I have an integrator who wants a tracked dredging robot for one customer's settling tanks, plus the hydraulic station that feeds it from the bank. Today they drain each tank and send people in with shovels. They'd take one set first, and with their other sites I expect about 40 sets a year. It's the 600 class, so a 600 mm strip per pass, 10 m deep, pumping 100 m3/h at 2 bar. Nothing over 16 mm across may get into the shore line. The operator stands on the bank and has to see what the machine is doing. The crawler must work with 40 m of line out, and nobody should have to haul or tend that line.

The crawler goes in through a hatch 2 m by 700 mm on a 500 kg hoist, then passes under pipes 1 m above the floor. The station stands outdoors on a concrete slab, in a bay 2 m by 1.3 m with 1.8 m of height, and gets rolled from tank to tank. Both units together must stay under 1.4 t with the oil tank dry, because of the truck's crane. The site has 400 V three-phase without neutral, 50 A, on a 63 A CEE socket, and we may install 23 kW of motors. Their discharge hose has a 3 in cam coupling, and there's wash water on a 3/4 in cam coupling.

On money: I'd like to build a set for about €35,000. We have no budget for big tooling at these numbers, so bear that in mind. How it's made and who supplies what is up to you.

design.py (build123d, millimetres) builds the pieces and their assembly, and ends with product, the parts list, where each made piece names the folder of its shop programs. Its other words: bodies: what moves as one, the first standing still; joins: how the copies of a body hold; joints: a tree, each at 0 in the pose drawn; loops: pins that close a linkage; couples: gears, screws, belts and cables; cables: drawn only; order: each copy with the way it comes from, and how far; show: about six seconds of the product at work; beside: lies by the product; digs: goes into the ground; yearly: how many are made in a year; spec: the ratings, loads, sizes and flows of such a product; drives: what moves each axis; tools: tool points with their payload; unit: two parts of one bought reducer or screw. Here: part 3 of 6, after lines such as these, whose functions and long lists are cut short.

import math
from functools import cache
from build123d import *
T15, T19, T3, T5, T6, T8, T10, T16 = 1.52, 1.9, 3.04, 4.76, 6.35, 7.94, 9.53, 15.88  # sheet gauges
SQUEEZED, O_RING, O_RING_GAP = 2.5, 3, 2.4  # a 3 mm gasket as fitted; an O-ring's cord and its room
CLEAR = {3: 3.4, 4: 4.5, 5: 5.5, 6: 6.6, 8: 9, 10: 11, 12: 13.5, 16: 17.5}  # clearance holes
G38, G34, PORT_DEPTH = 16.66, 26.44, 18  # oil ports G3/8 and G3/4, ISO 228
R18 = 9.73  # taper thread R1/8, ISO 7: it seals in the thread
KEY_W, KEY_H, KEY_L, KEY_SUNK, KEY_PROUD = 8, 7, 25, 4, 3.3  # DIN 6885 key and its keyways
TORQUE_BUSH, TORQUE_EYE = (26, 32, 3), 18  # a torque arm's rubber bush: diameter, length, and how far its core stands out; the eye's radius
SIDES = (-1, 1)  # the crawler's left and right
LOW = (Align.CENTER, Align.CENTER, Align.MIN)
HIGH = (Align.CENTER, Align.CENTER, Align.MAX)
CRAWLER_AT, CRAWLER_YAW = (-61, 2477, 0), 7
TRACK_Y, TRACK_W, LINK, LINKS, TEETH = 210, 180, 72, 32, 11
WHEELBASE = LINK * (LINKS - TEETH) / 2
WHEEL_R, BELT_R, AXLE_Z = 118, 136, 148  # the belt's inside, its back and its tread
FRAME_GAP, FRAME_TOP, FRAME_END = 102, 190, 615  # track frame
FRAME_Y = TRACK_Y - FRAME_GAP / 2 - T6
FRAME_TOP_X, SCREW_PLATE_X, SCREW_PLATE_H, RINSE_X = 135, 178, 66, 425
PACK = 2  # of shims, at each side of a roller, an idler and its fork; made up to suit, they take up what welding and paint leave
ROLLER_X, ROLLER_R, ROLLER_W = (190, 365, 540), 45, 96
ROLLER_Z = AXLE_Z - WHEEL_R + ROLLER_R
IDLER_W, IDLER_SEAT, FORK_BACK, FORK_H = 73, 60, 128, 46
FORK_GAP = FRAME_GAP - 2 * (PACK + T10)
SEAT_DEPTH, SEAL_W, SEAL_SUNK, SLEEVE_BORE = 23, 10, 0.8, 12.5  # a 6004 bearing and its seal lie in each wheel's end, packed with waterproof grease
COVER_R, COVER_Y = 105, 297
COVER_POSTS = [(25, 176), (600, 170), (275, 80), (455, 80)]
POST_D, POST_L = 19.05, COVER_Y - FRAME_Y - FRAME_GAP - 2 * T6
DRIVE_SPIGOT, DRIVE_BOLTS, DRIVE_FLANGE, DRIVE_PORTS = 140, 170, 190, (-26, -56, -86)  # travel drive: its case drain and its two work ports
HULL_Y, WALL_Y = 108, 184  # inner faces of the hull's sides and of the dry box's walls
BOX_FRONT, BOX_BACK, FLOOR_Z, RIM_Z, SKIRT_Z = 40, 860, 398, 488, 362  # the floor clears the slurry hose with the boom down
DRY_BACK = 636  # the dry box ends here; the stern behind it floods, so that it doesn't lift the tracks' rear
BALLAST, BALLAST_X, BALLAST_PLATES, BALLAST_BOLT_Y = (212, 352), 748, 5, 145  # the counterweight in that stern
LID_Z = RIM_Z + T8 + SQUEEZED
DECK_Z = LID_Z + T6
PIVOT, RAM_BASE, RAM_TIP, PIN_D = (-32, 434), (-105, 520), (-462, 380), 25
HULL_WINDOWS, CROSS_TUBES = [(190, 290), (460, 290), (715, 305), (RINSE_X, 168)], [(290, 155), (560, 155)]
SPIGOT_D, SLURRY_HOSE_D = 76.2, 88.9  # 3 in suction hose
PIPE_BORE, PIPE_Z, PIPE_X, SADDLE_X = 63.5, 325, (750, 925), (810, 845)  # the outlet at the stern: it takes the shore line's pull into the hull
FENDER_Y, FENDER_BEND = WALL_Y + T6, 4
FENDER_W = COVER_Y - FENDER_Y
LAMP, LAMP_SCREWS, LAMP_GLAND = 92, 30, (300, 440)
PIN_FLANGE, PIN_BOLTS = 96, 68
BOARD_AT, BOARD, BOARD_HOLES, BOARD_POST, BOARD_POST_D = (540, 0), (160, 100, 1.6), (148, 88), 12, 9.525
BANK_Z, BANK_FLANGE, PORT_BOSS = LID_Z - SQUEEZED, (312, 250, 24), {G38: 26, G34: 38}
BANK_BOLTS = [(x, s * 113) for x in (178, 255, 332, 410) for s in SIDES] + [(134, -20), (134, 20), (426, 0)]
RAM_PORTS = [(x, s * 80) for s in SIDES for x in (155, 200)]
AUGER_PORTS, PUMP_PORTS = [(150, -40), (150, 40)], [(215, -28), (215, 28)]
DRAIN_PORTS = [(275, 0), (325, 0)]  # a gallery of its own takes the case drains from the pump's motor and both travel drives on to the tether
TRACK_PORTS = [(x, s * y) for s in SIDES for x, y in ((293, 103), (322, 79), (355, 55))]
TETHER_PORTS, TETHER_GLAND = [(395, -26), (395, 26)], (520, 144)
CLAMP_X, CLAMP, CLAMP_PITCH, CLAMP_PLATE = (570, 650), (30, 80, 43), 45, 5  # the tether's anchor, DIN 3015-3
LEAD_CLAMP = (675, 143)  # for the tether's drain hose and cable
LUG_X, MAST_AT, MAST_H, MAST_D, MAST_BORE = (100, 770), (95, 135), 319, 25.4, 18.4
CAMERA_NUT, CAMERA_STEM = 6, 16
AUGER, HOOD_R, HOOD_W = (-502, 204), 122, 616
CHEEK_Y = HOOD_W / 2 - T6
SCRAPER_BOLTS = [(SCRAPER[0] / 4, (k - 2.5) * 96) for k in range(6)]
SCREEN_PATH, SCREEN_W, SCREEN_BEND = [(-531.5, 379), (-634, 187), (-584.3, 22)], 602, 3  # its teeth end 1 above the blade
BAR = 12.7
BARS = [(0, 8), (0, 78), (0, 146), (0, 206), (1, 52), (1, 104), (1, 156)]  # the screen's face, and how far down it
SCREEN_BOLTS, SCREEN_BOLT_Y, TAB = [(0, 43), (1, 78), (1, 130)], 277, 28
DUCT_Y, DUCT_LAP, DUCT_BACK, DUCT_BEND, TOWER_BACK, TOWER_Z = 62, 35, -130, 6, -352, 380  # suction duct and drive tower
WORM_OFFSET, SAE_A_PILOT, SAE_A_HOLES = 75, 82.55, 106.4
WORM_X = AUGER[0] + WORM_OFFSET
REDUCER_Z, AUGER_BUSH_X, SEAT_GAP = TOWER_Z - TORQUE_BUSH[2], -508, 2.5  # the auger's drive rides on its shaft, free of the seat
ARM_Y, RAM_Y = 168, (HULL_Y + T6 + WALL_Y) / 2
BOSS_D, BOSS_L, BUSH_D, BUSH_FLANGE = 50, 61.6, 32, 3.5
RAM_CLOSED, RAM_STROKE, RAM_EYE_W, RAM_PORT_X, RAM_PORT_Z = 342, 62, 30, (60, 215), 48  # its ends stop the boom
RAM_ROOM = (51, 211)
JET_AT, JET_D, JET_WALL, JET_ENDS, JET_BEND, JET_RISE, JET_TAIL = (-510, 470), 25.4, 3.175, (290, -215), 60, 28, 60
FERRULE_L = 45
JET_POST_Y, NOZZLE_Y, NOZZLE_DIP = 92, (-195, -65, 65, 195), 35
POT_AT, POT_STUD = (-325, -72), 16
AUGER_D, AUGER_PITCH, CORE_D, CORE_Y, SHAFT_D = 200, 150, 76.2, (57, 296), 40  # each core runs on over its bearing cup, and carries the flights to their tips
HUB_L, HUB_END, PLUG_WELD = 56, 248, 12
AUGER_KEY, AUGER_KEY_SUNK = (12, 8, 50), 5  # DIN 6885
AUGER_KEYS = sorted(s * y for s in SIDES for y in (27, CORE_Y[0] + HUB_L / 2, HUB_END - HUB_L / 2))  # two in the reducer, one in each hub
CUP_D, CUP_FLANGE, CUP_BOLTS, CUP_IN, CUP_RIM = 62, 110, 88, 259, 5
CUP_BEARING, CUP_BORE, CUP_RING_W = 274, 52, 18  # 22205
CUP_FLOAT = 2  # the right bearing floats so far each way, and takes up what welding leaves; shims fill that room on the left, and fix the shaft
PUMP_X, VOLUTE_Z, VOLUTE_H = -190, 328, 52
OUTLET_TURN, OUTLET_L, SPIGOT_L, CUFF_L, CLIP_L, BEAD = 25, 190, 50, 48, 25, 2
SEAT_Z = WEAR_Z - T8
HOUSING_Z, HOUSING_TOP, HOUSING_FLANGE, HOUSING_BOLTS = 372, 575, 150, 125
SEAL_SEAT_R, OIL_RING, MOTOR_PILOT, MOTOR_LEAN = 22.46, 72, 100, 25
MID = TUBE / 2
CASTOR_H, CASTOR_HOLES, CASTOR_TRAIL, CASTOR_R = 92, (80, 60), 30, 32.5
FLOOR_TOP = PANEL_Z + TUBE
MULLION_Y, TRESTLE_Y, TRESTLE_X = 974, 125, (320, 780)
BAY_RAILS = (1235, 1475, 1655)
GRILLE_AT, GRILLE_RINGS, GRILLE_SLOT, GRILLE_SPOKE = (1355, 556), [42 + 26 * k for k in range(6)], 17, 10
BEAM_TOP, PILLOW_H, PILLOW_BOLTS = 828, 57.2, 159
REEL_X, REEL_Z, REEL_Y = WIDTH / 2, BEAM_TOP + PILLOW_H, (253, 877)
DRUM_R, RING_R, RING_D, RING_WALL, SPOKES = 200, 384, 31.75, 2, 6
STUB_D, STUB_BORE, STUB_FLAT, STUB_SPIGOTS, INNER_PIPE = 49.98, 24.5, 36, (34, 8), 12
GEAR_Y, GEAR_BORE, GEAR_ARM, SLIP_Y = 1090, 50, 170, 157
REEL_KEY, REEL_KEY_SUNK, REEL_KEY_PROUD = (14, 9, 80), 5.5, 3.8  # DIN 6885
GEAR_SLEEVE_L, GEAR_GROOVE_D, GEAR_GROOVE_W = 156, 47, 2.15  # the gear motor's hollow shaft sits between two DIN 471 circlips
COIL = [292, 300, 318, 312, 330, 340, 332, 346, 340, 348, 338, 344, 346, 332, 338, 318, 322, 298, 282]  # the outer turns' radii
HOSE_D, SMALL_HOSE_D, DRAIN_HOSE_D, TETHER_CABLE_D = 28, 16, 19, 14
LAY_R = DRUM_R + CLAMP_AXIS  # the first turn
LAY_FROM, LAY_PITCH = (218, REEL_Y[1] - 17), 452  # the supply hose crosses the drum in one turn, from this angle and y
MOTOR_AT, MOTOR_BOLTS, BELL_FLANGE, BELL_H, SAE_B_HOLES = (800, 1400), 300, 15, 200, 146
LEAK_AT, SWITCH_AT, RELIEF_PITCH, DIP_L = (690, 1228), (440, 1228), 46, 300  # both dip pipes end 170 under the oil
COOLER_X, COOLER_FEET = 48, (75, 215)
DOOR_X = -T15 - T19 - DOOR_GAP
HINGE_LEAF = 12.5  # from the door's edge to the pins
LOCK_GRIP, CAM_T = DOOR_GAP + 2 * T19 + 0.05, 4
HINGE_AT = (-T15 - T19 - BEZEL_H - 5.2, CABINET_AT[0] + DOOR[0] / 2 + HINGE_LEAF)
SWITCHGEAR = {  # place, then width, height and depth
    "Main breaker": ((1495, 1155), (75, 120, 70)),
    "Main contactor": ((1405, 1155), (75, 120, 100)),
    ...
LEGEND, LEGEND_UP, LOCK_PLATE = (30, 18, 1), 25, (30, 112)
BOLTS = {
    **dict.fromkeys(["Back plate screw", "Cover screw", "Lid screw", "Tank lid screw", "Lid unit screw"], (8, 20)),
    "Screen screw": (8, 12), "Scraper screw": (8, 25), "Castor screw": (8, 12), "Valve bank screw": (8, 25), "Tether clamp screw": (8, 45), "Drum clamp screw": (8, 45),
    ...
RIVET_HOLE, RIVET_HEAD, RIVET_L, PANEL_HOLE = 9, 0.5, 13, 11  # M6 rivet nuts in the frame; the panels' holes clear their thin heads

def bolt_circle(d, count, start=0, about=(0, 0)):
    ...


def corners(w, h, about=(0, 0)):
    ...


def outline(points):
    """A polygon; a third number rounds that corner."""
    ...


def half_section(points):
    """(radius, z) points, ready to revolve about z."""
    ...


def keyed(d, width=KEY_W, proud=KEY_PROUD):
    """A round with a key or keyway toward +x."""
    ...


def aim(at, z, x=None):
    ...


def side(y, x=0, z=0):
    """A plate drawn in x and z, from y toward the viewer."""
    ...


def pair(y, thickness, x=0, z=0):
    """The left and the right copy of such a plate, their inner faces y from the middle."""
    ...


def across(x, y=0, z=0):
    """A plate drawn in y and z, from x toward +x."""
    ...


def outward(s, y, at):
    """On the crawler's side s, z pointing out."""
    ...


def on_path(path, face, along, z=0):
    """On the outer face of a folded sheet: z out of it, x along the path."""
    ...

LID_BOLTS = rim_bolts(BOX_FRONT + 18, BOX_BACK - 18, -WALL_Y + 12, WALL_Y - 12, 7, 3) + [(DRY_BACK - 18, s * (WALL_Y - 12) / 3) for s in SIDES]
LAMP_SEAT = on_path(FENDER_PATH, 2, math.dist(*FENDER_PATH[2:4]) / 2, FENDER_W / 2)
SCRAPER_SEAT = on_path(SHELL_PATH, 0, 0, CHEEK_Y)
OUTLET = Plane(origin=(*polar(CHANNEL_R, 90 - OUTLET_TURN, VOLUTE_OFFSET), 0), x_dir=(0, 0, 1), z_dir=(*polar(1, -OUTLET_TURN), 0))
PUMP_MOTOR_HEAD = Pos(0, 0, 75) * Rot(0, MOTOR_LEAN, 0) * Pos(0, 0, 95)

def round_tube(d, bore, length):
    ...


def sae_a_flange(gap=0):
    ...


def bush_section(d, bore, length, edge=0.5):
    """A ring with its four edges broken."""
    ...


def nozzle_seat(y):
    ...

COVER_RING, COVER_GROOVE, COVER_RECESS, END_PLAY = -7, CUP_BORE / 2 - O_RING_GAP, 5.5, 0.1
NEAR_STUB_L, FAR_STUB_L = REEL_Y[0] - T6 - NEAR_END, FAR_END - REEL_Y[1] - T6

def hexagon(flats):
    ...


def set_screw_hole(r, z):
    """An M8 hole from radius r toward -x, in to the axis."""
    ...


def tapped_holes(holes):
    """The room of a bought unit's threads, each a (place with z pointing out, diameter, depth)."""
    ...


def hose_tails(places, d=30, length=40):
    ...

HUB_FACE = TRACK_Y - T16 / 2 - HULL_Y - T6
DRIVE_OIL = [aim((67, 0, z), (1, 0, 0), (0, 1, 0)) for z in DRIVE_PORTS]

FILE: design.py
def make_slurry_hose_clip():
    """It squeezes the cuff behind the bead."""
    with BuildPart() as clip:
        add(round_tube(SLURRY_HOSE_D + 3, SLURRY_HOSE_D - 1.6, CLIP_L))
        with Locations(aim((-SLURRY_HOSE_D / 2 - 7.5, 0, CLIP_L / 2), (0, 1, 0))):
            Cylinder(7, 60)  # its bolt
    return clip.part


LAMP_HOLES = [(aim((0, s * LAMP_SCREWS, 0), (0, 0, -1)), 5, 9) for s in SIDES]


def make_lamp():
    with BuildPart() as lamp:
        with BuildSketch():
            RectangleRounded(LAMP, LAMP, 6)
        extrude(amount=12)
        with Locations((0, 0, 12)):
            Box(LAMP - 8, LAMP - 8, 2, align=HIGH, mode=Mode.SUBTRACT)
        Cylinder(6, 12, align=HIGH)
        add(tapped_holes(LAMP_HOLES), mode=Mode.SUBTRACT)
    return lamp.part


def make_lamp_glass():
    with BuildPart() as glass:
        Box(LAMP - 8, LAMP - 8, 2, align=LOW)
    return glass.part


def make_camera():
    with BuildPart() as camera:
        Cylinder(10, CAMERA_STEM, align=HIGH)
        Cylinder(14, 14, align=LOW)
        with Locations(Location((0, 0, 26), (0, -100, 0))):
            Cylinder(17, 52)
            with Locations((0, 0, 26)):
                Cylinder(12, 4, mode=Mode.SUBTRACT)  # its window
    return camera.part


def cam_adaptor(d, length):
    """The grooved male end of a cam coupling, from z = 0."""
    r = d / 2
    return [(r, 0), (r, 0.35 * length), (0.88 * r, 0.45 * length), (0.88 * r, 0.6 * length), (r, 0.7 * length), (r, length - 2), (r - 2, length)]


def make_slurry_coupling():
    """Its neck is butt-welded at z = 0."""
    bore, neck = PIPE_BORE / 2, 20
    with BuildPart() as coupling:
        revolve(half_section([(bore, 0), (SPIGOT_D / 2, 0), (SPIGOT_D / 2, neck - 8), *[(r, z + neck) for r, z in cam_adaptor(91.5, 55)], (bore, neck + 55)]), Axis.Z)
    return coupling.part


def make_jet_hose_tail():
    with BuildPart() as end:
        revolve(half_section([(7, 0), (JET_D / 2, 0), (JET_D / 2, 8), (15, 8), (15, FERRULE_L - 2), (14, FERRULE_L), (7, FERRULE_L)]), Axis.Z)
    return end.part


def make_water_coupling():
    with BuildPart() as coupling:
        revolve(half_section([(7, -50), (10, -50), (10, -20), (12, -20), (12, 0), *cam_adaptor(32, 36), (7, 36)]), Axis.Z)
    return coupling.part


RAM_OIL = [aim((x, 0, RAM_PORT_Z), (0, 0, 1), (-1, 0, 0)) for x in RAM_PORT_X]


def ram_eye(x, way):
    with BuildPart() as eye:
        with BuildSketch(Plane.XZ):
            with Locations((x, 0)):
                Circle(24)
                with Locations((way * 15, 0)):
                    Rectangle(30, 38)
                Circle(PIN_D / 2 + 0.05, mode=Mode.SUBTRACT)
        extrude(amount=RAM_EYE_W / 2, both=True)
    return eye.part


def make_ram_barrel():
    front, (back, gland) = RAM_CLOSED - 58, RAM_ROOM
    with BuildPart() as barrel:
        revolve(outline([(29, 0), (29, 27), (32, 30), (front - 2, 30), (front, 28), (front, 15.05), (gland, 15.05), (gland, 25), (back, 25), (back, 0)]), Axis.X)
        with Locations(*RAM_OIL):
            Cylinder(12.5, RAM_PORT_Z - 26, align=HIGH)
        add(tapped_holes([(p, G38, PORT_DEPTH) for p in RAM_OIL]), mode=Mode.SUBTRACT)
        add(ram_eye(0, 1))
    return barrel.part


def make_ram_rod():
    """Closed, in the barrel's coordinates."""
    back, front = RAM_ROOM[0], RAM_ROOM[1] - RAM_STROKE
    with BuildPart() as rod:
        revolve(outline([(back, 0), (back, 24.95), (front, 24.95), (front, 15), (RAM_CLOSED - 28, 15), (RAM_CLOSED - 28, 0)]), Axis.X)
        add(ram_eye(RAM_CLOSED, -1))
    return rod.part


REDUCER_TOP = REDUCER_Z - AUGER[1]
REDUCER_HOLES = [(Pos(*p, REDUCER_TOP), 12, 16) for p in bolt_circle(SAE_A_HOLES, 2, 0, (WORM_OFFSET, 0))]


def make_auger_reducer_case():
    """About the wheel's axis, y; the worm stands upright behind it."""
    with BuildPart() as case:
        Cylinder(72, 96, rotation=(90, 0, 0))
        with Locations((WORM_OFFSET, 0, -62)):
            Cylinder(36, REDUCER_TOP + 62, align=LOW)
        extrude(Pos(WORM_OFFSET, 0, REDUCER_TOP) * sae_a_flange(), -16)
        with BuildSketch(Plane.XY.offset(REDUCER_TOP)):  # its torque arm
            SlotCenterPoint(((AUGER_BUSH_X - AUGER[0] + WORM_OFFSET) / 2, 0), (WORM_OFFSET, 0), 2 * TORQUE_EYE)
            with Locations((AUGER_BUSH_X - AUGER[0], 0)):
                Circle(TORQUE_BUSH[0] / 2, mode=Mode.SUBTRACT)
        extrude(amount=-TORQUE_BUSH[1])
        with Locations((WORM_OFFSET, 0, REDUCER_TOP)):  # SAE A: the motor's pilot, and its O-ring
            Cylinder(SAE_A_PILOT / 2 + 0.03, 7, align=HIGH, mode=Mode.SUBTRACT)
            Cylinder(SAE_A_PILOT / 2 + 4, O_RING_GAP, align=HIGH, mode=Mode.SUBTRACT)
        Cylinder(57, 32, rotation=(90, 0, 0), mode=Mode.SUBTRACT)
        Cylinder(30.05, 96, rotation=(90, 0, 0), mode=Mode.SUBTRACT)
        with Locations((WORM_OFFSET, 0, -50)):
            Cylinder(20.05, REDUCER_TOP + 50, align=LOW, mode=Mode.SUBTRACT)
        add(tapped_holes(REDUCER_HOLES), mode=Mode.SUBTRACT)
    return case.part


def make_auger_reducer_wheel():
    with BuildPart() as wheel:
        Cylinder(30, 2 * CORE_Y[0] - 1)
        Cylinder(WORM_OFFSET - 20.3, 31.6)
        extrude(keyed(SHAFT_D, AUGER_KEY[0]), CORE_Y[0], both=True, mode=Mode.SUBTRACT)
    return wheel.part


def make_auger_reducer_worm():
    """z = 0 lies on the case's flange."""
    with BuildPart() as worm:
        with Locations((0, 0, -9)):
            Cylinder(20, REDUCER_TOP + 40.8, align=HIGH)
        extrude(keyed(25), -50, mode=Mode.SUBTRACT)
    return worm.part


def journal(d, length, play=0):
    """The part of a motor's shaft that lies inside it, with its thrust collar; with play, the room for it."""
    r, start = d / 2 + play, -8 - 40 * play
    with BuildPart() as shaft:
        revolve(half_section([(0, start), (r, start), (r, 20 - play), (r + 4, 20 - play), (r + 4, 30 + play), (r, 30 + play), (r, length + play), (0, length + play)]), Axis.Z)
    return shaft.part


AUGER_MOTOR_H = 180
AUGER_MOTOR_OIL = [Pos(0, s * 22, AUGER_MOTOR_H) for s in SIDES]


def make_auger_motor():
    with BuildPart() as motor:
        revolve(half_section([(0, -6), (SAE_A_PILOT / 2, -6), (SAE_A_PILOT / 2, 0), (40, 0), (40, 34), (60, 46), (60, 106), (57, 108), (57, 112), (60, 114), (60, AUGER_MOTOR_H - 8), (54, AUGER_MOTOR_H), (0, AUGER_MOTOR_H)]), Axis.Z)
        extrude(sae_a_flange(), 16)
        with Locations(*[(*p, 16) for p in bolt_circle(SAE_A_HOLES, 2)]):
            Cylinder(13.5, AUGER_MOTOR_H, align=LOW, mode=Mode.SUBTRACT)  # room for the socket
            Cylinder(CLEAR[12] / 2, 16, align=HIGH, mode=Mode.SUBTRACT)
        with Locations(*[(*p, AUGER_MOTOR_H) for p in bolt_circle(84, 4, 45)]):
            Cylinder(6.5, 6, align=LOW)  # its tie bolts
        add(journal(30, 60, 0.05), mode=Mode.SUBTRACT)
        add(tapped_holes([(p, G38, PORT_DEPTH) for p in AUGER_MOTOR_OIL]), mode=Mode.SUBTRACT)
    return motor.part


def motor_shaft(d, out, inside, seat, key=KEY_W):
    """Keyed, pointing down from the flange at z = 0."""
    with BuildPart() as shaft:
        add(journal(seat, inside))
        Cylinder(d / 2, out, align=HIGH)
        extrude(Pos(0, 0, -out) * keyed(d, key, 3), out - 10)
    return shaft.part


def make_auger_motor_shaft():
    return motor_shaft(25, 48, 60, 30)


PUMP_MOTOR_OIL = [PUMP_MOTOR_HEAD * Pos(0, s * 22, 0) for s in SIDES]
PUMP_MOTOR_DRAIN = PUMP_MOTOR_HEAD * aim((0, -46, -30), (0, -1, 0), (1, 0, 0))


def make_pump_motor():
    with BuildPart() as motor:
        with BuildSketch():
            RectangleRounded(118, 118, 14)
            with Locations(*bolt_circle(HOUSING_BOLTS, 4, 45)):
                Circle(CLEAR[10] / 2, mode=Mode.SUBTRACT)
        extrude(amount=16)
        Cylinder(MOTOR_PILOT / 2 - 0.03, 7, align=HIGH)
        Cylinder(46, 75, align=LOW)
        with Locations((0, 0, 75)):
            Sphere(47)
        with Locations(PUMP_MOTOR_HEAD):
            Cylinder(42, 95, align=HIGH)
            Box(76, 92, 48, align=HIGH)
        add(journal(30, 60, 0.05), mode=Mode.SUBTRACT)
        add(tapped_holes([(p, G34, PORT_DEPTH) for p in PUMP_MOTOR_OIL] + [(PUMP_MOTOR_DRAIN, G38, PORT_DEPTH)]), mode=Mode.SUBTRACT)
    return motor.part


def make_pump_motor_shaft():
    return motor_shaft(25, 38, 60, 30)


def make_seal_rotor():
    with BuildPart() as rotor:
        revolve(half_section([(14.94, 0), (20, 0), (22, 3), (22, 10), (19, 12), (19, 28), (22, 30), (22, 37), (20, 40), (14.94, 40)]), Axis.Z)
    return rotor.part


def make_seal_seat():
    with BuildPart() as seat:
        revolve(bush_section(45, 31, 8), Axis.Z)
    return seat.part


POT_OUTLET = aim((0, -11, 22), (0, -1, 0))


def make_seal_oil_pot():
    with BuildPart() as pot:
        revolve(half_section([(0, -POT_STUD), (5, -POT_STUD), (5, 0), (11, 0), (11, 96), (40, 104, 3), (40, 176), (42, 176), (42, 190, 3), (12, 190), (12, 197), (0, 197)]), Axis.Z)
        add(hose_tails([POT_OUTLET], 8, 10))
    return pot.part


def make_oil_nipple():
    with BuildPart() as nipple:
        Cylinder(R18 / 2, 8, align=HIGH)
        extrude(hexagon(13), 5)
        Cylinder(4, 16, align=LOW)
        Hole(2)
    return nipple.part


# ================================================================ units of the station
def make_castor_top():
    with BuildPart() as top:
        with BuildSketch():
            RectangleRounded(100, 80, 8)
            with Locations(*corners(*CASTOR_HOLES)):
                Circle(4.5, mode=Mode.SUBTRACT)
        extrude(amount=-5)
        revolve(half_section([(0, -5), (32, -5), (32, -12), (10, -12), (10, -17.2), (18, -17.2), (18, -21), (0, -21)]), Axis.Z)
    return top.part


CASTOR_AXLE = (CASTOR_TRAIL, 0, CASTOR_R - CASTOR_H)


def make_castor_fork():
    x, _, z = CASTOR_AXLE
    with BuildPart() as fork:
        extrude(Plane.XZ * outline([(-28, -12.1), (-28, -26), (x - 8, z - 12, 10), (x + 14, z - 8, 10), (30, -12.1)]), 27, both=True)
        with Locations((0, 0, -17.1)):
            Box(200, 44.6, 100, align=HIGH, mode=Mode.SUBTRACT)
        Cylinder(10.05, 40, mode=Mode.SUBTRACT)
        with Locations(aim(CASTOR_AXLE, (0, 1, 0))):
            Cylinder(6, 62)
        with Locations((62, 0, -17.1)):
            Box(76, 30, 3, align=LOW)  # the brake's pedal
    return fork.part


def make_castor_wheel():
    with BuildPart() as wheel:
        revolve(bush_section(2 * CASTOR_R, 12.1, 44, 2), Axis.Z)
    return wheel.part


def make_pillow_block():
    """UCP210 with its outer ring; the shaft lies along y."""
    with BuildPart() as block:
        with BuildSketch():
            RectangleRounded(206, 60, 18)
            with GridLocations(PILLOW_BOLTS, 0, 2, 1):
                SlotOverall(25, 20, mode=Mode.SUBTRACT)
        extrude(amount=21)
        extrude(Plane.XZ * outline([(-62, 10), (62, 10), (56, 113.5, 55), (-56, 113.5, 55)]), 19, both=True)
        with Locations(aim((0, 0, PILLOW_H), (0, 1, 0))):
            Cylinder(31.3, 70, mode=Mode.SUBTRACT)
        with Locations((0, 0, 113)):
            Cylinder(3, 9, align=LOW)  # grease nipple
    return block.part


PILLOW_SET, SLIP_SET, COUPLING_SET = 25, 27, -85  # where their set screws lie


def make_pillow_block_ring():
    with BuildPart() as ring:
        with Locations((0, 0, -19)):
            add(round_tube(62.5, 50, 51.6))
        add(tapped_holes(set_screw_hole(31.25, PILLOW_SET)), mode=Mode.SUBTRACT)
    return ring.part


GEAR_EYE = aim((GEAR_ARM, MULLION_Y + MID - GEAR_Y, BEAM_TOP - MID - REEL_Z), (0, 1, 0), (1, 0, 0))  # on the beam's face
GEAR_MOTOR_Z, GEAR_TERMINALS = 100, (-177, 0, 195)
ENCODER_SEAT = aim((-315, 0, GEAR_MOTOR_Z), (-1, 0, 0), (0, 0, 1))  # on the fan's cowl
ENCODER_LEAD = aim((40, 0, 28), (1, 0, 0))

def make_reel_gear_motor():
    """About its hollow shaft, y; the motor points to the station's front. It rides on the stub axle, and its torque arm holds it."""
    with BuildPart() as unit:
        extrude(Plane.XZ * outline([(-95, -95, 10), (95, -95, 10), (95, 148, 25), (-95, 148, 25)]), 70, both=True)
        with Locations(aim((-95, 0, GEAR_MOTOR_Z), (-1, 0, 0), (0, 0, 1))):
            Cylinder(66, 170, align=LOW)
            Cylinder(80, 14, align=LOW)
            with Locations((0, 0, 85)), PolarLocations(0, 9, 0, 180):
                Box(152, 4, 120)
            with Locations((0, 0, 150)):
                add(fan_cowl(156, 70))
        with Locations(GEAR_TERMINALS):
            Box(130, 90, 70)  # the inverter
        with BuildSketch(Plane(GEAR_EYE).offset(TORQUE_BUSH[2])):
            SlotCenterPoint((-45, 0), (0, 0), 2 * TORQUE_EYE)
            Circle(TORQUE_BUSH[0] / 2, mode=Mode.SUBTRACT)
        extrude(amount=TORQUE_BUSH[1])
        Cylinder(35.05, 140, rotation=(90, 0, 0), mode=Mode.SUBTRACT)
        Cylinder(45.05, 40.1, rotation=(90, 0, 0), mode=Mode.SUBTRACT)
    return unit.part


def fan_cowl(d, length):
    with BuildPart() as cowl:
        revolve(half_section([(0, 0), (d / 2, 0), (d / 2, length, d / 9), (0.36 * d, length), (0.36 * d, length - 3), (0.12 * d, length - 3), (0.12 * d, length), (0, length)]), Axis.Z)
    return cowl.part


def make_reel_encoder():
    """It counts the motor's turns, and so the reel's."""
    with BuildPart() as encoder:
        Cylinder(29, 45, align=LOW)
        with Locations(ENCODER_LEAD):
            Cylinder(7, 14, align=HIGH)  # its gland
    return encoder.part


def make_reel_gear_sleeve():
    with BuildPart() as sleeve:
        Cylinder(35, GEAR_SLEEVE_L)
        Cylinder(45, 40)
        extrude(keyed(GEAR_BORE, REEL_KEY[0], REEL_KEY_PROUD), GEAR_SLEEVE_L / 2, both=True, mode=Mode.SUBTRACT)
    return sleeve.part


def make_swivel_stem():
    with BuildPart() as stem:
        Cylinder(G34 / 2, PORT_DEPTH - 2, align=HIGH)
        extrude(hexagon(36), 12)
        Cylinder(14, 44, align=LOW)
        with Locations((0, 0, 22)):
            Cylinder(18, 6)
        Hole(10.5)
    return stem.part


SWIVEL_PORT, SWIVEL_DRAIN = aim((26, 0, 46), (1, 0, 0)), aim((0, -26, 60), (0, -1, 0))


def make_swivel_body(length=66):
    with BuildPart() as body:
        revolve(half_section([(14.05, 12.2), (26, 12.2), (26, length, 4), (0, length), (0, 44.2), (14.05, 44.2), (14.05, 25.05), (18.05, 25.05), (18.05, 18.95), (14.05, 18.95)]), Axis.Z)
        add(hose_tails([SWIVEL_PORT]))
    return body.part


def make_twin_swivel_stem():
    """Its inner pipe seals in the stub axle's far end with an O-ring."""
    with BuildPart() as stem:
        add(make_swivel_stem())
        with Locations(aim((0, 0, 33), (1, 0, 0))):
            Cylinder(7, 28, mode=Mode.SUBTRACT)  # the return oil leaves here
        with Locations((0, 0, 44)):
            Cylinder(14, 3, align=HIGH)
            Cylinder(INNER_PIPE / 2 - 0.04, 44 + NEAR_STUB_L + 10, align=HIGH)
        Hole(4.5)
    return stem.part


def make_twin_swivel_body():
    with BuildPart() as body:
        add(make_swivel_body(76))
        add(hose_tails([SWIVEL_DRAIN], 21))
    return body.part


def make_slip_ring_rotor():
    with BuildPart() as rotor:
        add(round_tube(72, 50, 34))
        add(tapped_holes(set_screw_hole(36, SLIP_SET)), mode=Mode.SUBTRACT)
    return rotor.part


SLIP_ARM = REEL_Z - BEAM_TOP + MID


def make_slip_ring_stator():
    """Its arm reaches down (+y) to the beam."""
    with BuildPart() as stator:
        add(round_tube(108, 72.1, 20))
        with BuildSketch():
            with Locations((0, SLIP_ARM - 14)):
                Rectangle(26, 52)
        extrude(amount=5)
        with Locations((0, SLIP_ARM, 5)):
            Cylinder(10, SLIP_Y + 5 - TRESTLE_Y - MID - RIVET_HEAD, align=HIGH)
            Cylinder(CLEAR[6] / 2, 50, mode=Mode.SUBTRACT)
    return stator.part


COIL_PITCH = (REEL_Y[1] - REEL_Y[0] - 2) / len(COIL)


def make_tether_coil():
    """Supply, return and drain hose and the cable, wound on the drum. Their first turn, up to its clamps, lies in the room left under it."""
    start = LAY_FROM[1] - LAY_PITCH - REEL_Y[0]
    with BuildPart() as coil:
        with BuildSketch(Plane.XZ):
            for k, r in enumerate(COIL):
                with Locations((DRUM_R + 0.1, 1 + (k + 0.5) * COIL_PITCH)):
                    Rectangle(r - DRUM_R - 20, COIL_PITCH, align=(Align.MIN, Align.CENTER))
                with Locations((r - 35, 1 + (k + 0.5) * COIL_PITCH)):
                    SlotOverall(70, COIL_PITCH - 2)
            Rectangle(LAY_R + 31, start + 18, align=Align.MIN, mode=Mode.SUBTRACT)
            with Locations((0, start + LAY_PITCH - 30)):
                Rectangle(LAY_R + 21, 60, align=Align.MIN, mode=Mode.SUBTRACT)
        revolve(axis=Axis.Z)
        with Locations(Pos(0, 0, start) * Rot(0, 0, -LAY_FROM[0])):
            add(Solid.sweep(half_section([(DRUM_R - 10, -17), (LAY_R + 17, -17), (LAY_R + 17, 17), (DRUM_R - 10, 17)]).face(), Wire([Edge.make_helix(LAY_PITCH, LAY_PITCH, LAY_R)]), is_frenet=True), mode=Mode.SUBTRACT)
    return coil.part


TETHER_LINES = [(14, 0, HOSE_D), (-14, 0, HOSE_D), (0, -19, DRAIN_HOSE_D), (0, 16, TETHER_CABLE_D)]  # to the left, up, and diameter
TIE = (4.8, 1.2)


def make_coil_tie():
    """What shows of a tie on the coil: it lies over one turn, toward +x."""
    r = COIL_PITCH / 2 - 1
    with BuildPart() as tie:
        with BuildSketch():
            Circle(r + TIE[1])
            Circle(r, mode=Mode.SUBTRACT)
            Rectangle(2 * r, 4 * r, align=(Align.MIN, Align.CENTER), mode=Mode.INTERSECT)
        extrude(amount=TIE[0] / 2, both=True)
    return tie.part


MAIN_TERMINALS = (-215, 0, 260)


def make_main_motor():
    """IEC 180L, form V1: the flange's face on z = 0, the shaft down."""
    with BuildPart() as motor:
        revolve(half_section([(0, -5), (125, -5), (125, 0), (175, 0), (175, 15), (118, 15), (118, 95), (150, 110), (150, 470), (0, 470)]), Axis.Z)
        with Locations((0, 0, 290)), PolarLocations(0, 12, 7.5, 180):
            Box(350, 7, 330)
        with Locations((0, 0, 465)):
            add(fan_cowl(355, 135))
        with Locations(MAIN_TERMINALS):
            Box(140, 180, 180)
        with Locations(*bolt_circle(MOTOR_BOLTS, 4, 45)):
            Cylinder(9.5, 30, mode=Mode.SUBTRACT)
        add(journal(55, 400, 0.05), mode=Mode.SUBTRACT)
    return motor.part


def make_main_motor_shaft():
    return motor_shaft(48, 110, 400, 55, 14)


BELL_HOLES = [(aim((*p, -BELL_H), (0, 0, -1)), 12, 20) for p in bolt_circle(SAE_B_HOLES, 2, 90)]


def make_bell_housing():
    """z = 0 takes the motor; SAE B below."""
    with BuildPart() as bell:
        revolve(half_section([(125.05, 0), (175, 0), (175, -BELL_FLANGE), (130, -BELL_FLANGE), (130, -28), (92, 22 - BELL_H), (92, -BELL_H), (50.85, -BELL_H), (50.85, 22 - BELL_H), (84, 22 - BELL_H), (121, -28), (121, -6), (125.05, -6)]), Axis.Z)
        with Locations(*bolt_circle(MOTOR_BOLTS, 4, 45)):
            Cylinder(9.5, 2 * BELL_FLANGE, mode=Mode.SUBTRACT)
        add(tapped_holes(BELL_HOLES), mode=Mode.SUBTRACT)
    return bell.part


def make_jaw_coupling():
    """In the bell housing's coordinates."""
    with BuildPart() as coupling:
        revolve(half_section([(0, -50), (47, -50), (47, -112), (44, -112), (44, -140), (47, -140), (47, -160), (30, -160), (30, -186), (0, -186)]), Axis.Z)
        extrude(keyed(48, 14), -112, mode=Mode.SUBTRACT)
        add(tapped_holes(set_screw_hole(47, COUPLING_SET)), mode=Mode.SUBTRACT)
        extrude(Pos(0, 0, -BELL_H) * keyed(22, 6), 48, mode=Mode.SUBTRACT)
    return coupling.part


OIL_PUMP_OUT, OIL_PUMP_IN = aim((-55, 0, 70), (-1, 0, 0)), aim((55, 0, 150), (1, 0, 0))


def make_oil_pump():
    """z = 0 seats on the bell housing, and z points away from it."""
    with BuildPart() as pump:
        with BuildSketch():
            Circle(60)
            SlotCenterToCenter(SAE_B_HOLES, 28, rotation=90)
            with Locations(*bolt_circle(SAE_B_HOLES, 2, 90)):
                Circle(CLEAR[12] / 2, mode=Mode.SUBTRACT)
        extrude(amount=14)
        Cylinder(50.8, 9, align=HIGH)
        with BuildSketch():
            RectangleRounded(110, 110, 25)
        extrude(amount=220)
        add(hose_tails([OIL_PUMP_OUT]))
        add(journal(25, 100, 0.05), mode=Mode.SUBTRACT)
        add(tapped_holes([(OIL_PUMP_IN, 41.9, 20)]), mode=Mode.SUBTRACT)  # G1 1/4
    return pump.part


def make_oil_pump_shaft():
    return motor_shaft(22, 46, 100, 25, 6)


def make_suction_strainer():
    with BuildPart() as strainer:
        revolve(half_section([(15, -18), (20.95, -18), (20.95, 0), (26, 0), (26, 14), (46, 14), (46, 22), (43, 22), (43, 118), (46, 118), (46, 124), (0, 124), (0, 100), (15, 100)]), Axis.Z)
    return strainer.part


FILTER_PORT = aim((-48, 0, 42), (-1, 0, 0))


def make_return_filter():
    with BuildPart() as unit:
        revolve(half_section([(0, -230), (40, -230, 10), (40, 0), (48, 0), (48, 74), (40, 74), (40, 86), (12, 86), (12, 98), (0, 98)]), Axis.Z)
        with BuildSketch():
            SlotCenterToCenter(120, 26, rotation=90)
            with Locations(*bolt_circle(120, 2, 90)):
                Circle(CLEAR[8] / 2, mode=Mode.SUBTRACT)
        extrude(amount=11)
        add(hose_tails([FILTER_PORT], 36))
    return unit.part


RELIEF_TANK, RELIEF_IN = [aim((0, s * RELIEF_PITCH / 2, 0), (0, 0, -1)) for s in SIDES]
RELIEF_OUT, RELIEF_GAUGE = aim((0, 50, 45), (0, 1, 0)), Pos(0, 10, 80)
RELIEF_HOLES = [(RELIEF_GAUGE, 13.16, 14), (RELIEF_TANK, G34, PORT_DEPTH)]  # G1/4 and G3/4


def make_relief_block():
    """The pump's oil passes from below to the reel; what the valve lets by goes down the pipe into the tank."""
    with BuildPart() as block:
        Box(64, 100, 80, align=LOW)
        with BuildSketch():
            RectangleRounded(116, 100, 8)
            with Locations(*bolt_circle(90, 2)):
                Circle(CLEAR[8] / 2, mode=Mode.SUBTRACT)
        extrude(amount=11)
        add(hose_tails([RELIEF_IN, RELIEF_OUT]))
        with Locations(aim((0, -50, 45), (0, -1, 0))):
            Cylinder(14, 28, align=LOW)  # the relief cartridge and its setting screw
            Cylinder(5, 44, align=LOW)
        add(tapped_holes(RELIEF_HOLES), mode=Mode.SUBTRACT)
    return block.part


def make_relief_pipe():
    with BuildPart() as pipe:
        Cylinder(G34 / 2, PORT_DEPTH - 2, align=HIGH)
        Cylinder(14, DIP_L, align=LOW)
        Hole(10.5)
    return pipe.part


LEAK_TAIL = 50


def make_drain_inlet():
    """The tether's drain hose ends here, in the tank, with no filter or cooler to hold it back."""
    with BuildPart() as inlet:
        Cylinder(G34 / 2, 12, align=HIGH)
        Cylinder(8, DIP_L, align=HIGH)
        extrude(hexagon(32), 9)
        Cylinder(10.5, LEAK_TAIL, align=LOW)
        Hole(6)
    return inlet.part


SWITCH_LEAD = aim((-16, 0, 32), (-1, 0, 0))


def make_tank_switch():
    with BuildPart() as switch:
        Cylinder(G34 / 2, 12, align=HIGH)
        Cylinder(4, 250, align=HIGH)
        with Locations((0, 0, -220)):
            Cylinder(11, 30)  # its float
        extrude(hexagon(32), 9)
        with Locations((0, 0, 9)):
            Box(32, 32, 38, align=LOW)
    return switch.part


def make_pressure_gauge():
    with BuildPart() as gauge:
        Cylinder(13.16 / 2, 12, align=HIGH)
        Box(14, 14, 26, align=LOW)
        with Locations(aim((0, 0, 54), (-1, 0, 0))):
            Cylinder(33, 30)
    return gauge.part


def make_filler_breather():
    with BuildPart() as cap:
        revolve(half_section([(9, -12), (G34 / 2, -12), (G34 / 2, 0), (19, 0), (19, 22), (36, 22), (36, 58, 8), (0, 58), (0, 40), (9, 40)]), Axis.Z)
    return cap.part


def make_level_gauge():
    with BuildPart() as gauge:
        with BuildSketch():
            SlotCenterToCenter(127, 34, rotation=90)
        extrude(amount=16)
        with GridLocations(0, 127, 1, 2):
            Hole(5.25)
            Cylinder(9.9, O_RING_GAP, align=LOW, mode=Mode.SUBTRACT)
        with Locations(aim((0, 0, 8.5), (0, 1, 0))):
            Cylinder(3, 127, mode=Mode.SUBTRACT)  # the oil stands in here
    return gauge.part


def make_drain_plug():
    with BuildPart() as plug:
        Cylinder(G38 / 2, 12, align=HIGH)
        Cylinder(11, 3, align=LOW)
        extrude(hexagon(17), 9)
    return plug.part


COOLER_Z = GRILLE_AT[1] - FLOOR_TOP - T16
COOLER_PORTS = [aim((60, s * 160, COOLER_Z + 160), (1, 0, 0)) for s in SIDES]
COOLER_BOLTS = [(x - COOLER_X, y - GRILLE_AT[0]) for x in COOLER_FEET for y in BAY_RAILS[:2]]


def make_oil_cooler():
    """Its feet stand on z = 0, its core faces the grille at x = 0."""
    with BuildPart() as cooler:
        with Locations((30, 0, COOLER_Z)):
            Box(60, 380, 380)
        with Locations((0, 0, COOLER_Z)), GridLocations(0, 20, 1, 16):
            Box(20, 10, 320, mode=Mode.SUBTRACT)
        with Locations(aim((60, 0, COOLER_Z), (1, 0, 0))):
            Cylinder(172, 60, align=LOW)
            Cylinder(55, 140, align=LOW)  # the fan's motor
        with Locations(*[(97, y - GRILLE_AT[0]) for y in BAY_RAILS[:2]]):
            Box(180, 36, T8, align=LOW)
            with Locations((-42, 0)):
                Box(10, 36, COOLER_Z - 185, align=LOW)
        with Locations(*COOLER_BOLTS):
            Cylinder(6, 2 * T8, mode=Mode.SUBTRACT)
        add(hose_tails(COOLER_PORTS, 36))
    return cooler.part


@cache
def switchgear(name):
    """On the back plate, with a lug above and below."""
    w, h, depth = SWITCHGEAR[name][1]
    with BuildPart() as unit:
        Box(w, h, 0.7 * depth, align=LOW)
        Box(w, 0.55 * h, depth, align=LOW)
        Box(20, h + 26, 4, align=LOW)
        with GridLocations(0, h + 14, 1, 2):
            Cylinder(CLEAR[4] / 2, 8, mode=Mode.SUBTRACT)
    return unit.part


@cache
def control_barrel():
    with BuildPart() as barrel:
        revolve(half_section([(0, -18), (11, -18), (11, 0), (14.8, 0), (14.8, 9), (13.5, 11), (11.3, 11), (11.3, 2), (0, 2)]), Axis.Z)
    return barrel.part


@cache
def control_cap(handle=False):
    with BuildPart() as cap:
        revolve(half_section([(0, 2), (11.3, 2), (11.3, 15, 3), (0, 15)]), Axis.Z)
        if handle:
            with Locations(Pos(0, 0, 12) * Rot(0, 0, 40)):
                Box(7, 26, 14, align=LOW)
    return cap.part


@cache
def contact_block():
    """With the ring nut that holds it to the barrel."""
    with BuildPart() as block:
        with Locations((0, 0, -T19)):
            Cylinder(14.5, 8, align=HIGH)
        with Locations((0, 0, -T19 - 8)):
            Box(30, 40, 38, align=HIGH)
        Cylinder(11, 19, align=HIGH, mode=Mode.SUBTRACT)
    return block.part


def make_door_lock():
    with BuildPart() as lock:
        with BuildSketch():
            RectangleRounded(*LOCK_PLATE, 8)
        extrude(amount=5)
        chamfer(lock.edges().group_by(Axis.Z)[-1], 1.5)
        Cylinder(9.5, LOCK_GRIP - 0.2, align=HIGH)
        Hole(6.05)
        with Locations((0, -42, 5)):
            Cylinder(7, 3, align=LOW)  # the key's cylinder
            Box(2, 8, 8, mode=Mode.SUBTRACT)
    return lock.part


def make_legend_plate():
    with BuildPart() as plate:
        with BuildSketch():
            RectangleRounded(*LEGEND[:2], 2)
        extrude(amount=LEGEND[2])
    return plate.part


def make_door_lock_plug():
    with BuildPart() as plug:
        revolve(half_section([(0, -LOCK_GRIP), (6, -LOCK_GRIP), (6, 5.1), (9, 5.1), (9, 9), (0, 9)]), Axis.Z)
        Box(7, 7, LOCK_GRIP + CAM_T, align=HIGH)
        with Locations((0, 0, 9)):
            Box(7, 52, 10, align=LOW)
        with Locations((0, 0, -LOCK_GRIP - CAM_T)):
            Cylinder(2, 9, align=LOW, mode=Mode.SUBTRACT)
    return plug.part


def make_door_lock_cam():
    """It reaches 9 behind the frame, toward +x. Ramps round its tip draw the door in."""
    with BuildPart() as cam:
        with Locations((-9, 0, -LOCK_GRIP)):
            Box(48, 19, CAM_T, align=(Align.MIN, Align.CENTER, Align.MAX))
        for s in SIDES:
            extrude(Plane.YZ.offset(18) * outline([(s * 2.5, -LOCK_GRIP), (s * 10.5, -LOCK_GRIP), (s * 10.5, -LOCK_GRIP - CAM_T)]), 21, dir=(1, 0, 0), mode=Mode.SUBTRACT)
        extrude(Plane.XZ * outline([(32, -LOCK_GRIP), (40, -LOCK_GRIP), (40, -LOCK_GRIP - CAM_T)]), 10, both=True, mode=Mode.SUBTRACT)
        Box(7.1, 7.1, LOCK_GRIP + CAM_T, align=HIGH, mode=Mode.SUBTRACT)
    return cam.part


def make_hinge_pin_half():
    with BuildPart() as half:
        revolve(half_section([(0, -25), (2, -25), (5, -20), (5, 0), (2.98, 0), (2.98, -19), (0, -19)]), Axis.Z)
        with Locations((3.5, 0)):
            Box(1.7, 6, 20, align=(Align.MIN, Align.CENTER, Align.MAX))  # its weld face
    return half.part


def make_hinge_socket_half():
    reach = DOOR_X - T19 - HINGE_AT[0]
    with BuildPart() as half:
        add(round_tube(10, 6.1, 20))
        with Locations((reach, -3.3)):
            Box(3, HINGE_LEAF + 12, 20, align=(Align.MAX, Align.MAX, Align.MIN))  # its leaf
    return half.part


def make_hinge_pin():
    with BuildPart() as pin:
        revolve(half_section([(0, -18), (2.5, -18), (3, -17), (3, 20.3), (5, 20.3), (2, 25), (0, 25)]), Axis.Z)
    return pin.part


def make_mains_plug():
    with BuildPart() as plug:
        revolve(half_section([(0, 0), (20, 0), (38, 50), (38, 160), (52, 160), (52, 180), (35, 180), (35, 240), (0, 240)]), Axis.Z)
    return plug.part


def make_aerial():
    with BuildPart() as aerial:
        revolve(half_section([(0, -7), (8, -7), (8, 0), (13, 0), (13, 16), (6, 30), (4, 120, 3), (0, 120)]), Axis.Z)
    return aerial.part


def make_radio_remote():
    """The operator's console: two joysticks, a stop button and the camera's monitor."""
    with BuildPart() as remote:
        with BuildSketch():
            RectangleRounded(330, 190, 25)
        extrude(amount=80)
        fillet(remote.edges().group_by(Axis.Z)[-1], 8)
        with Locations((0, 20, 80)):
            Box(155, 90, 2, align=HIGH, mode=Mode.SUBTRACT)
        with Locations((0, -30, 80)), GridLocations(240, 0, 2, 1):
            Cone(22, 6, 25, align=LOW)
            Cylinder(5, 55, align=LOW)
            with Locations((0, 0, 55)):
                Sphere(12)
        with Locations((0, -60, 80)):
            Cylinder(11, 12, align=LOW)
            with Locations((0, 0, 12)):
                Cylinder(20, 10, align=LOW)
    return remote.part


# ================================================================ where each copy sits
CRAWLER = Pos(*CRAWLER_AT) * Rot(0, 0, CRAWLER_YAW)
UP, DOWN = (0, 0, 1), (0, 0, -1)
FLIP = Rot(180, 0, 0)

WHEELS = [(s, (x, ROLLER_Z)) for s in SIDES for x in ROLLER_X] + [(s, (0, AXLE_Z)) for s in SIDES]  # six rollers, two idlers
WHEEL_AT = [outward(s, TRACK_Y, at) for s, at in WHEELS]
WHEEL_ENDS = [at * end * Pos(0, 0, (ROLLER_W if k < 6 else IDLER_W) / 2) for k, at in enumerate(WHEEL_AT) for end in (Location(), FLIP)]
DRIVE_AT = [outward(s, HULL_Y + T6, (WHEELBASE, AXLE_Z)) for s in SIDES]
FENDER_AT = pair(FENDER_Y, FENDER_W)
LAMP_AT = [at * LAMP_SEAT for at in FENDER_AT]
RAM_OUT = math.dist(RAM_BASE, RAM_TIP) - RAM_CLOSED
RAM_WAY = Vector(RAM_TIP[0] - RAM_BASE[0], 0, RAM_TIP[1] - RAM_BASE[1]).normalized()
RAM_AT = [aim((RAM_BASE[0], s * RAM_Y, RAM_BASE[1]), RAM_WAY.cross(Vector(0, -1, 0)), RAM_WAY) for s in SIDES]
RAM_PINS = [(s, at) for at in (RAM_BASE, RAM_TIP) for s in SIDES]
AUGER_AT = outward(1, 0, AUGER)
SCRAPER_AT = side(CHEEK_Y) * SCRAPER_SEAT
SCREEN_AT = side(SCREEN_W / 2)
SCREEN_FIXINGS = [SCREEN_AT * on_path(SCREEN_PATH, *row, SCREEN_W / 2 + s * SCREEN_BOLT_Y) * Rot(0, 0, 90 - s * 90) for row in SCREEN_BOLTS for s in SIDES]
JET_PIPE_AT = Pos(JET_AT[0], 0, JET_AT[1]) * Rot(0, -JET_RISE, 0)
JET_END = JET_PIPE_AT * aim((JET_BEND + JET_TAIL, JET_ENDS[1] - JET_BEND, 0), (1, 0, 0))
CUFF_AT = [Pos(PUMP_X, 0, VOLUTE_Z) * OUTLET.location * Pos(0, 0, OUTLET_L - CUFF_L), aim((PIPE_X[0] + CUFF_L, 0, PIPE_Z), (-1, 0, 0), (0, 1, 0))]
AUGER_MOTOR_AT, PUMP_MOTOR_AT = Pos(WORM_X, 0, REDUCER_Z), Pos(PUMP_X, 0, HOUSING_TOP)
BOARD_SEAT = Pos(*BOARD_AT, FLOOR_Z + T5) * Rot(0, 0, 90)
WATER_LUG = (815, -135)
WATER_AT = across(WATER_LUG[0] + T10, WATER_LUG[1], DECK_Z + 52)
CLAMPS = [(x, 0) for x in CLAMP_X] + [LEAD_CLAMP]
AUGER_BUSH_AT = Pos(AUGER_BUSH_X, 0, TOWER_Z) * FLIP
TORQUE_CORE = TORQUE_BUSH[1] + 2 * TORQUE_BUSH[2]


def on_pump(z, points=((0, 0),)):
    return [Pos(PUMP_X + x, y, z) for x, y in points]


def on_lid(points):
    return [Pos(*p, DECK_Z) for p in points]


ON_CRAWLER = {
    "Hull side": pair(HULL_Y, T6),
    "Box wall": pair(WALL_Y, T6),
    "Box end": [across(x, 0, FLOOR_Z + T5) for x in (BOX_FRONT, DRY_BACK - T6)],
    "Box floor": [Pos(BOX_FRONT, 0, FLOOR_Z)],
    "Box rim": [Pos(0, 0, RIM_Z)],
    "Counterweight plate": [Pos(BALLAST_X, 0, FLOOR_Z + T5 + k * T16) for k in range(BALLAST_PLATES)],
    "Counterweight screw": [Pos(BALLAST_X, s * BALLAST_BOLT_Y, FLOOR_Z + T5 + BALLAST_PLATES * T16) for s in SIDES],
    "Counterweight nut": [Pos(BALLAST_X, s * BALLAST_BOLT_Y, FLOOR_Z) * FLIP for s in SIDES],
    "Cross tube": [side(FRAME_Y, *at) for at in CROSS_TUBES],
    "Drive bridge": [side(HULL_Y)],
    "Pipe saddle": [across(x) for x in SADDLE_X],
    "Outlet pipe": [across(PIPE_X[0], 0, PIPE_Z)],
    "Slurry coupling": [across(PIPE_X[1], 0, PIPE_Z)],
    "Fender": FENDER_AT,
    "Fender side": pair(COVER_Y, T19),
    "Board post": [BOARD_SEAT * Pos(*p) for p in corners(*BOARD_HOLES)],
    "Valve driver board": [BOARD_SEAT * Pos(0, 0, BOARD_POST)],
    "Board screw": [BOARD_SEAT * Pos(*p, BOARD_POST + BOARD[2]) for p in corners(*BOARD_HOLES)],
    "Lamp": LAMP_AT,
    "Lamp glass": [at * Pos(0, 0, 10) for at in LAMP_AT],
    "Lamp screw": [at * Pos(0, s * LAMP_SCREWS, -T19) * FLIP for at in LAMP_AT for s in SIDES],
    "Lamp gland": [outward(s, FENDER_Y, LAMP_GLAND) for s in SIDES],
    "Lid gasket": [Pos(0, 0, RIM_Z + T8)],
    "Box lid": [Pos(0, 0, LID_Z)],
    "Lid seal washer": on_lid(LID_BOLTS),
    "Lid screw": [at * Pos(0, 0, 1) for at in on_lid(LID_BOLTS)],
    "Lifting lug": [side(T10 / 2, x, DECK_Z) for x in LUG_X] + [across(*WATER_LUG, DECK_Z)],
    "Water coupling": [WATER_AT],
    "Water coupling nut": [WATER_AT * Pos(0, 0, -T10) * FLIP],
    "Camera mast": on_lid([MAST_AT]),
    "Camera": [Pos(*MAST_AT, DECK_Z + MAST_H + CAMERA_NUT)],
    "Camera nut": [Pos(*MAST_AT, DECK_Z + MAST_H)],
    "Mast gland": [Pos(*MAST_AT, LID_Z) * FLIP],
    "Tether gland": on_lid([TETHER_GLAND]),
    "Tether clamp plate": on_lid(CLAMPS),
    "Tether clamp": [Pos(x, 0, DECK_Z + CLAMP_PLATE) for x in CLAMP_X],
    "Lead clamp": [Pos(*LEAD_CLAMP, DECK_Z + CLAMP_PLATE)],
    "Tether clamp screw": [at * Pos(0, 0, CLAMP_PLATE + CLAMP[2]) for at in on_lid(CLAMPS)],
    "Bank gasket": [Pos(0, 0, BANK_Z)],
    "Valve bank": [Pos(0, 0, BANK_Z)],
    "Valve bank screw": on_lid(BANK_BOLTS),
    "Small lid hose end": on_lid([*RAM_PORTS, *AUGER_PORTS, *DRAIN_PORTS]),
    "Small lid elbow": on_lid(TRACK_PORTS),
    "Large lid hose end": on_lid(PUMP_PORTS),
    "Large lid elbow": on_lid(TETHER_PORTS),
    "Track frame plate": pair(FRAME_Y, T6) + pair(FRAME_Y + T6 + FRAME_GAP, T6),
    "Track frame top": [Pos(FRAME_TOP_X, s * TRACK_Y, FRAME_TOP) for s in SIDES],
    "Screw plate": [across(SCREW_PLATE_X, s * TRACK_Y, AXLE_Z) for s in SIDES],
    "Cover post": [outward(s, COVER_Y - POST_L, at) for s in SIDES for at in COVER_POSTS],
    "Track cover": pair(COVER_Y, T3),
    "Cover screw": [outward(s, COVER_Y + T3, at) for s in SIDES for at in COVER_POSTS],
    "Travel drive case": DRIVE_AT,
    "Travel drive hub": DRIVE_AT,
    "Drive screw": [at * Pos(*p, -T6) * FLIP for at in DRIVE_AT for p in bolt_circle(DRIVE_BOLTS, 8, 22.5)],
    "Drive elbow": [at * port * Rot(0, 0, 90 + s * 90) for s, at in zip(SIDES, DRIVE_AT) for port in DRIVE_OIL],
    "Sprocket": [at * Pos(0, 0, HUB_FACE) for at in DRIVE_AT],
    "Sprocket screw": [at * Pos(*p, HUB_FACE + T16) for at in DRIVE_AT for p in bolt_circle(DRIVE_BOLTS, 8, 22.5)],
    "Track roller": WHEEL_AT[:6],
    "Roller sleeve": WHEEL_AT[:6],
    "Idler hub": WHEEL_AT[6:],
    "Idler disc": [at * Pos(0, 0, -T16 / 2) for at in WHEEL_AT[6:]],
    "Idler sleeve": WHEEL_AT[6:],
    "Wheel bearing inner ring": [at * Pos(0, 0, -SEAT_DEPTH) for at in WHEEL_ENDS],
    "Wheel bearing outer ring": [at * Pos(0, 0, -SEAT_DEPTH) for at in WHEEL_ENDS],
    "Wheel seal": [at * Pos(0, 0, -SEAL_SUNK - SEAL_W) for at in WHEEL_ENDS],
    "Axle shim": [at * end * Pos(0, 0, gap / 2 - PACK) for wheels, gap in ((WHEEL_AT, FRAME_GAP), (WHEEL_AT[6:], FORK_GAP)) for at in wheels for end in (Location(), FLIP)],
    "Axle bolt": [outward(s, COVER_Y - POST_L, at) for s, at in WHEELS],
    "Axle nut": [outward(s, FRAME_Y, at) * FLIP for s, at in WHEELS],
    "Fork leg": [Pos(0, s * TRACK_Y) * at for s in SIDES for at in pair(FORK_GAP / 2, T10, 0, AXLE_Z)],
    "Fork back": [across(FORK_BACK, s * TRACK_Y, AXLE_Z) for s in SIDES],
    "Tension screw": [across(FORK_BACK + T10 + BOLTS["Tension screw"][1], s * TRACK_Y, AXLE_Z) for s in SIDES],
    "Tension nut": [across(SCREW_PLATE_X + T16, s * TRACK_Y, AXLE_Z) for s in SIDES],
    "Rubber track": [side(s * TRACK_Y, WHEELBASE / 2, AXLE_Z) for s in SIDES],
    "Hood shell": [side(CHEEK_Y)],
    "Hood cheek": pair(CHEEK_Y, T6),
    "Scraper": [SCRAPER_AT],
    "Scraper screw": [SCRAPER_AT * Pos(*p, -T5) * FLIP for p in SCRAPER_BOLTS],
    "Scraper nut": [SCRAPER_AT * Pos(*p, T8) for p in SCRAPER_BOLTS],
    "Duct side": pair(DUCT_Y, T5),
    "Duct floor": [side(DUCT_Y)],
    "Tower back": [across(TOWER_BACK - T5, 0, SEAT_Z)],
    "Drive seat": [Pos(0, 0, TOWER_Z)],
    "Drive skirt": [Pos(WORM_X, 0, TOWER_Z + T6)],
    "Pump seat": [Pos(0, 0, SEAT_Z)],
    "Lift arm": pair(ARM_Y, T10),
    "Arm boss": [outward(s, RAM_Y - BOSS_L / 2, PIVOT) for s in SIDES],
    "Pivot bush": [outward(s, RAM_Y, PIVOT) * end * Pos(0, 0, BOSS_L / 2) for s in SIDES for end in (Location(), FLIP)],
    "Pivot pin": [outward(s, FENDER_Y, PIVOT) for s in SIDES],
    "Pin flange": [outward(s, FENDER_Y, PIVOT) for s in SIDES],
    "Pin flange screw": [outward(s, FENDER_Y + T6, p) for s in SIDES for p in bolt_circle(PIN_BOLTS, 4, 45, PIVOT)],
    "Ram lug": pair(HULL_Y, T6) + pair(WALL_Y, T6),
    "Ram barrel": RAM_AT,
    "Ram rod": [at * Pos(RAM_OUT, 0) for at in RAM_AT],
    "Ram elbow": [at * port for at in RAM_AT for port in RAM_OIL],
    "Ram pin": [outward(s, FENDER_Y, at) for s, at in RAM_PINS],
    "Ram spacer": [outward(s, RAM_Y, at) * end * Pos(0, 0, RAM_EYE_W / 2 + 0.15) for s, at in RAM_PINS for end in (Location(), FLIP)],
    "Ram pin circlip": [outward(s, HULL_Y - 1.75, at) for s, at in RAM_PINS],
    "Screen": [SCREEN_AT],
    "Screen bar": [SCREEN_AT * on_path(SCREEN_PATH, *row, T10) * Pos(0, 0, BAR / 2) * Rot(-90, 0, 0) for row in BARS],
    "Screen stile": pair(SCREEN_W / 2 - T10, T10),
    "Screen tab": [at * Pos(0, 0, -T19 - T8) for at in SCREEN_FIXINGS],
    "Screen screw": SCREEN_FIXINGS,
    "Jet post": pair(JET_POST_Y, T6),
    "Jet pipe": [JET_PIPE_AT],
    "Jet cap": [JET_PIPE_AT * aim((0, JET_ENDS[0], 0), (0, 1, 0))],
    "Jet hose tail": [JET_END],
    "Jet nozzle": [JET_PIPE_AT * nozzle_seat(y) for y in NOZZLE_Y],
    "Auger shaft": [AUGER_AT],
    "Auger key": [AUGER_AT * Pos(SHAFT_D / 2 - AUGER_KEY_SUNK, 0, y) for y in AUGER_KEYS],
    "Auger core": [outward(s, CORE_Y[0], AUGER) for s in SIDES],

    "Auger hub": [outward(s, y, AUGER) for s in SIDES for y in (CORE_Y[0], HUB_END - HUB_L)],
    "Auger circlip": [outward(s, HUB_END + 0.05, AUGER) for s in SIDES],
    "Right hand flight": [outward(-1, CORE_Y[0] + 12 + k * AUGER_PITCH / 2, AUGER) * Rot(0, 0, 180 * k) for k in range(3)],
    "Left hand flight": [outward(1, CORE_Y[0] + 12 + k * AUGER_PITCH / 2, AUGER) * Rot(0, 0, 180 * k) for k in range(3)],
    "Bearing cup": [outward(s, HOOD_W / 2, AUGER) for s in SIDES],
    "Bearing cover": [outward(s, HOOD_W / 2 + CUP_RIM, AUGER) for s in SIDES],
    "Cover o ring": [outward(s, HOOD_W / 2 + CUP_RIM + COVER_RING, AUGER) for s in SIDES],
    "Cup screw": [outward(s, HOOD_W / 2 + 2 * CUP_RIM, p) for s in SIDES for p in bolt_circle(CUP_BOLTS, 4, 45, AUGER)],
    "Auger bearing inner ring": [outward(s, CUP_BEARING, AUGER) for s in SIDES],
    "Auger bearing outer ring": [outward(s, CUP_BEARING, AUGER) for s in SIDES],
    "Auger bearing circlip": [outward(s, CUP_BEARING + CUP_RING_W + 0.05, AUGER) for s in SIDES],
    "Auger shim": [outward(-1, y, AUGER) for y in (CUP_BEARING - CUP_FLOAT, CUP_BEARING + CUP_RING_W)],
    "Auger seal": [outward(s, CUP_IN + SEAL_SUNK + SEAL_W, AUGER) * FLIP for s in SIDES],
    "Auger reducer case": [Pos(AUGER[0], 0, AUGER[1])],
    "Auger reducer wheel": [AUGER_AT],
    "Auger reducer worm": [AUGER_MOTOR_AT],
    "Auger torque bush": [AUGER_BUSH_AT],
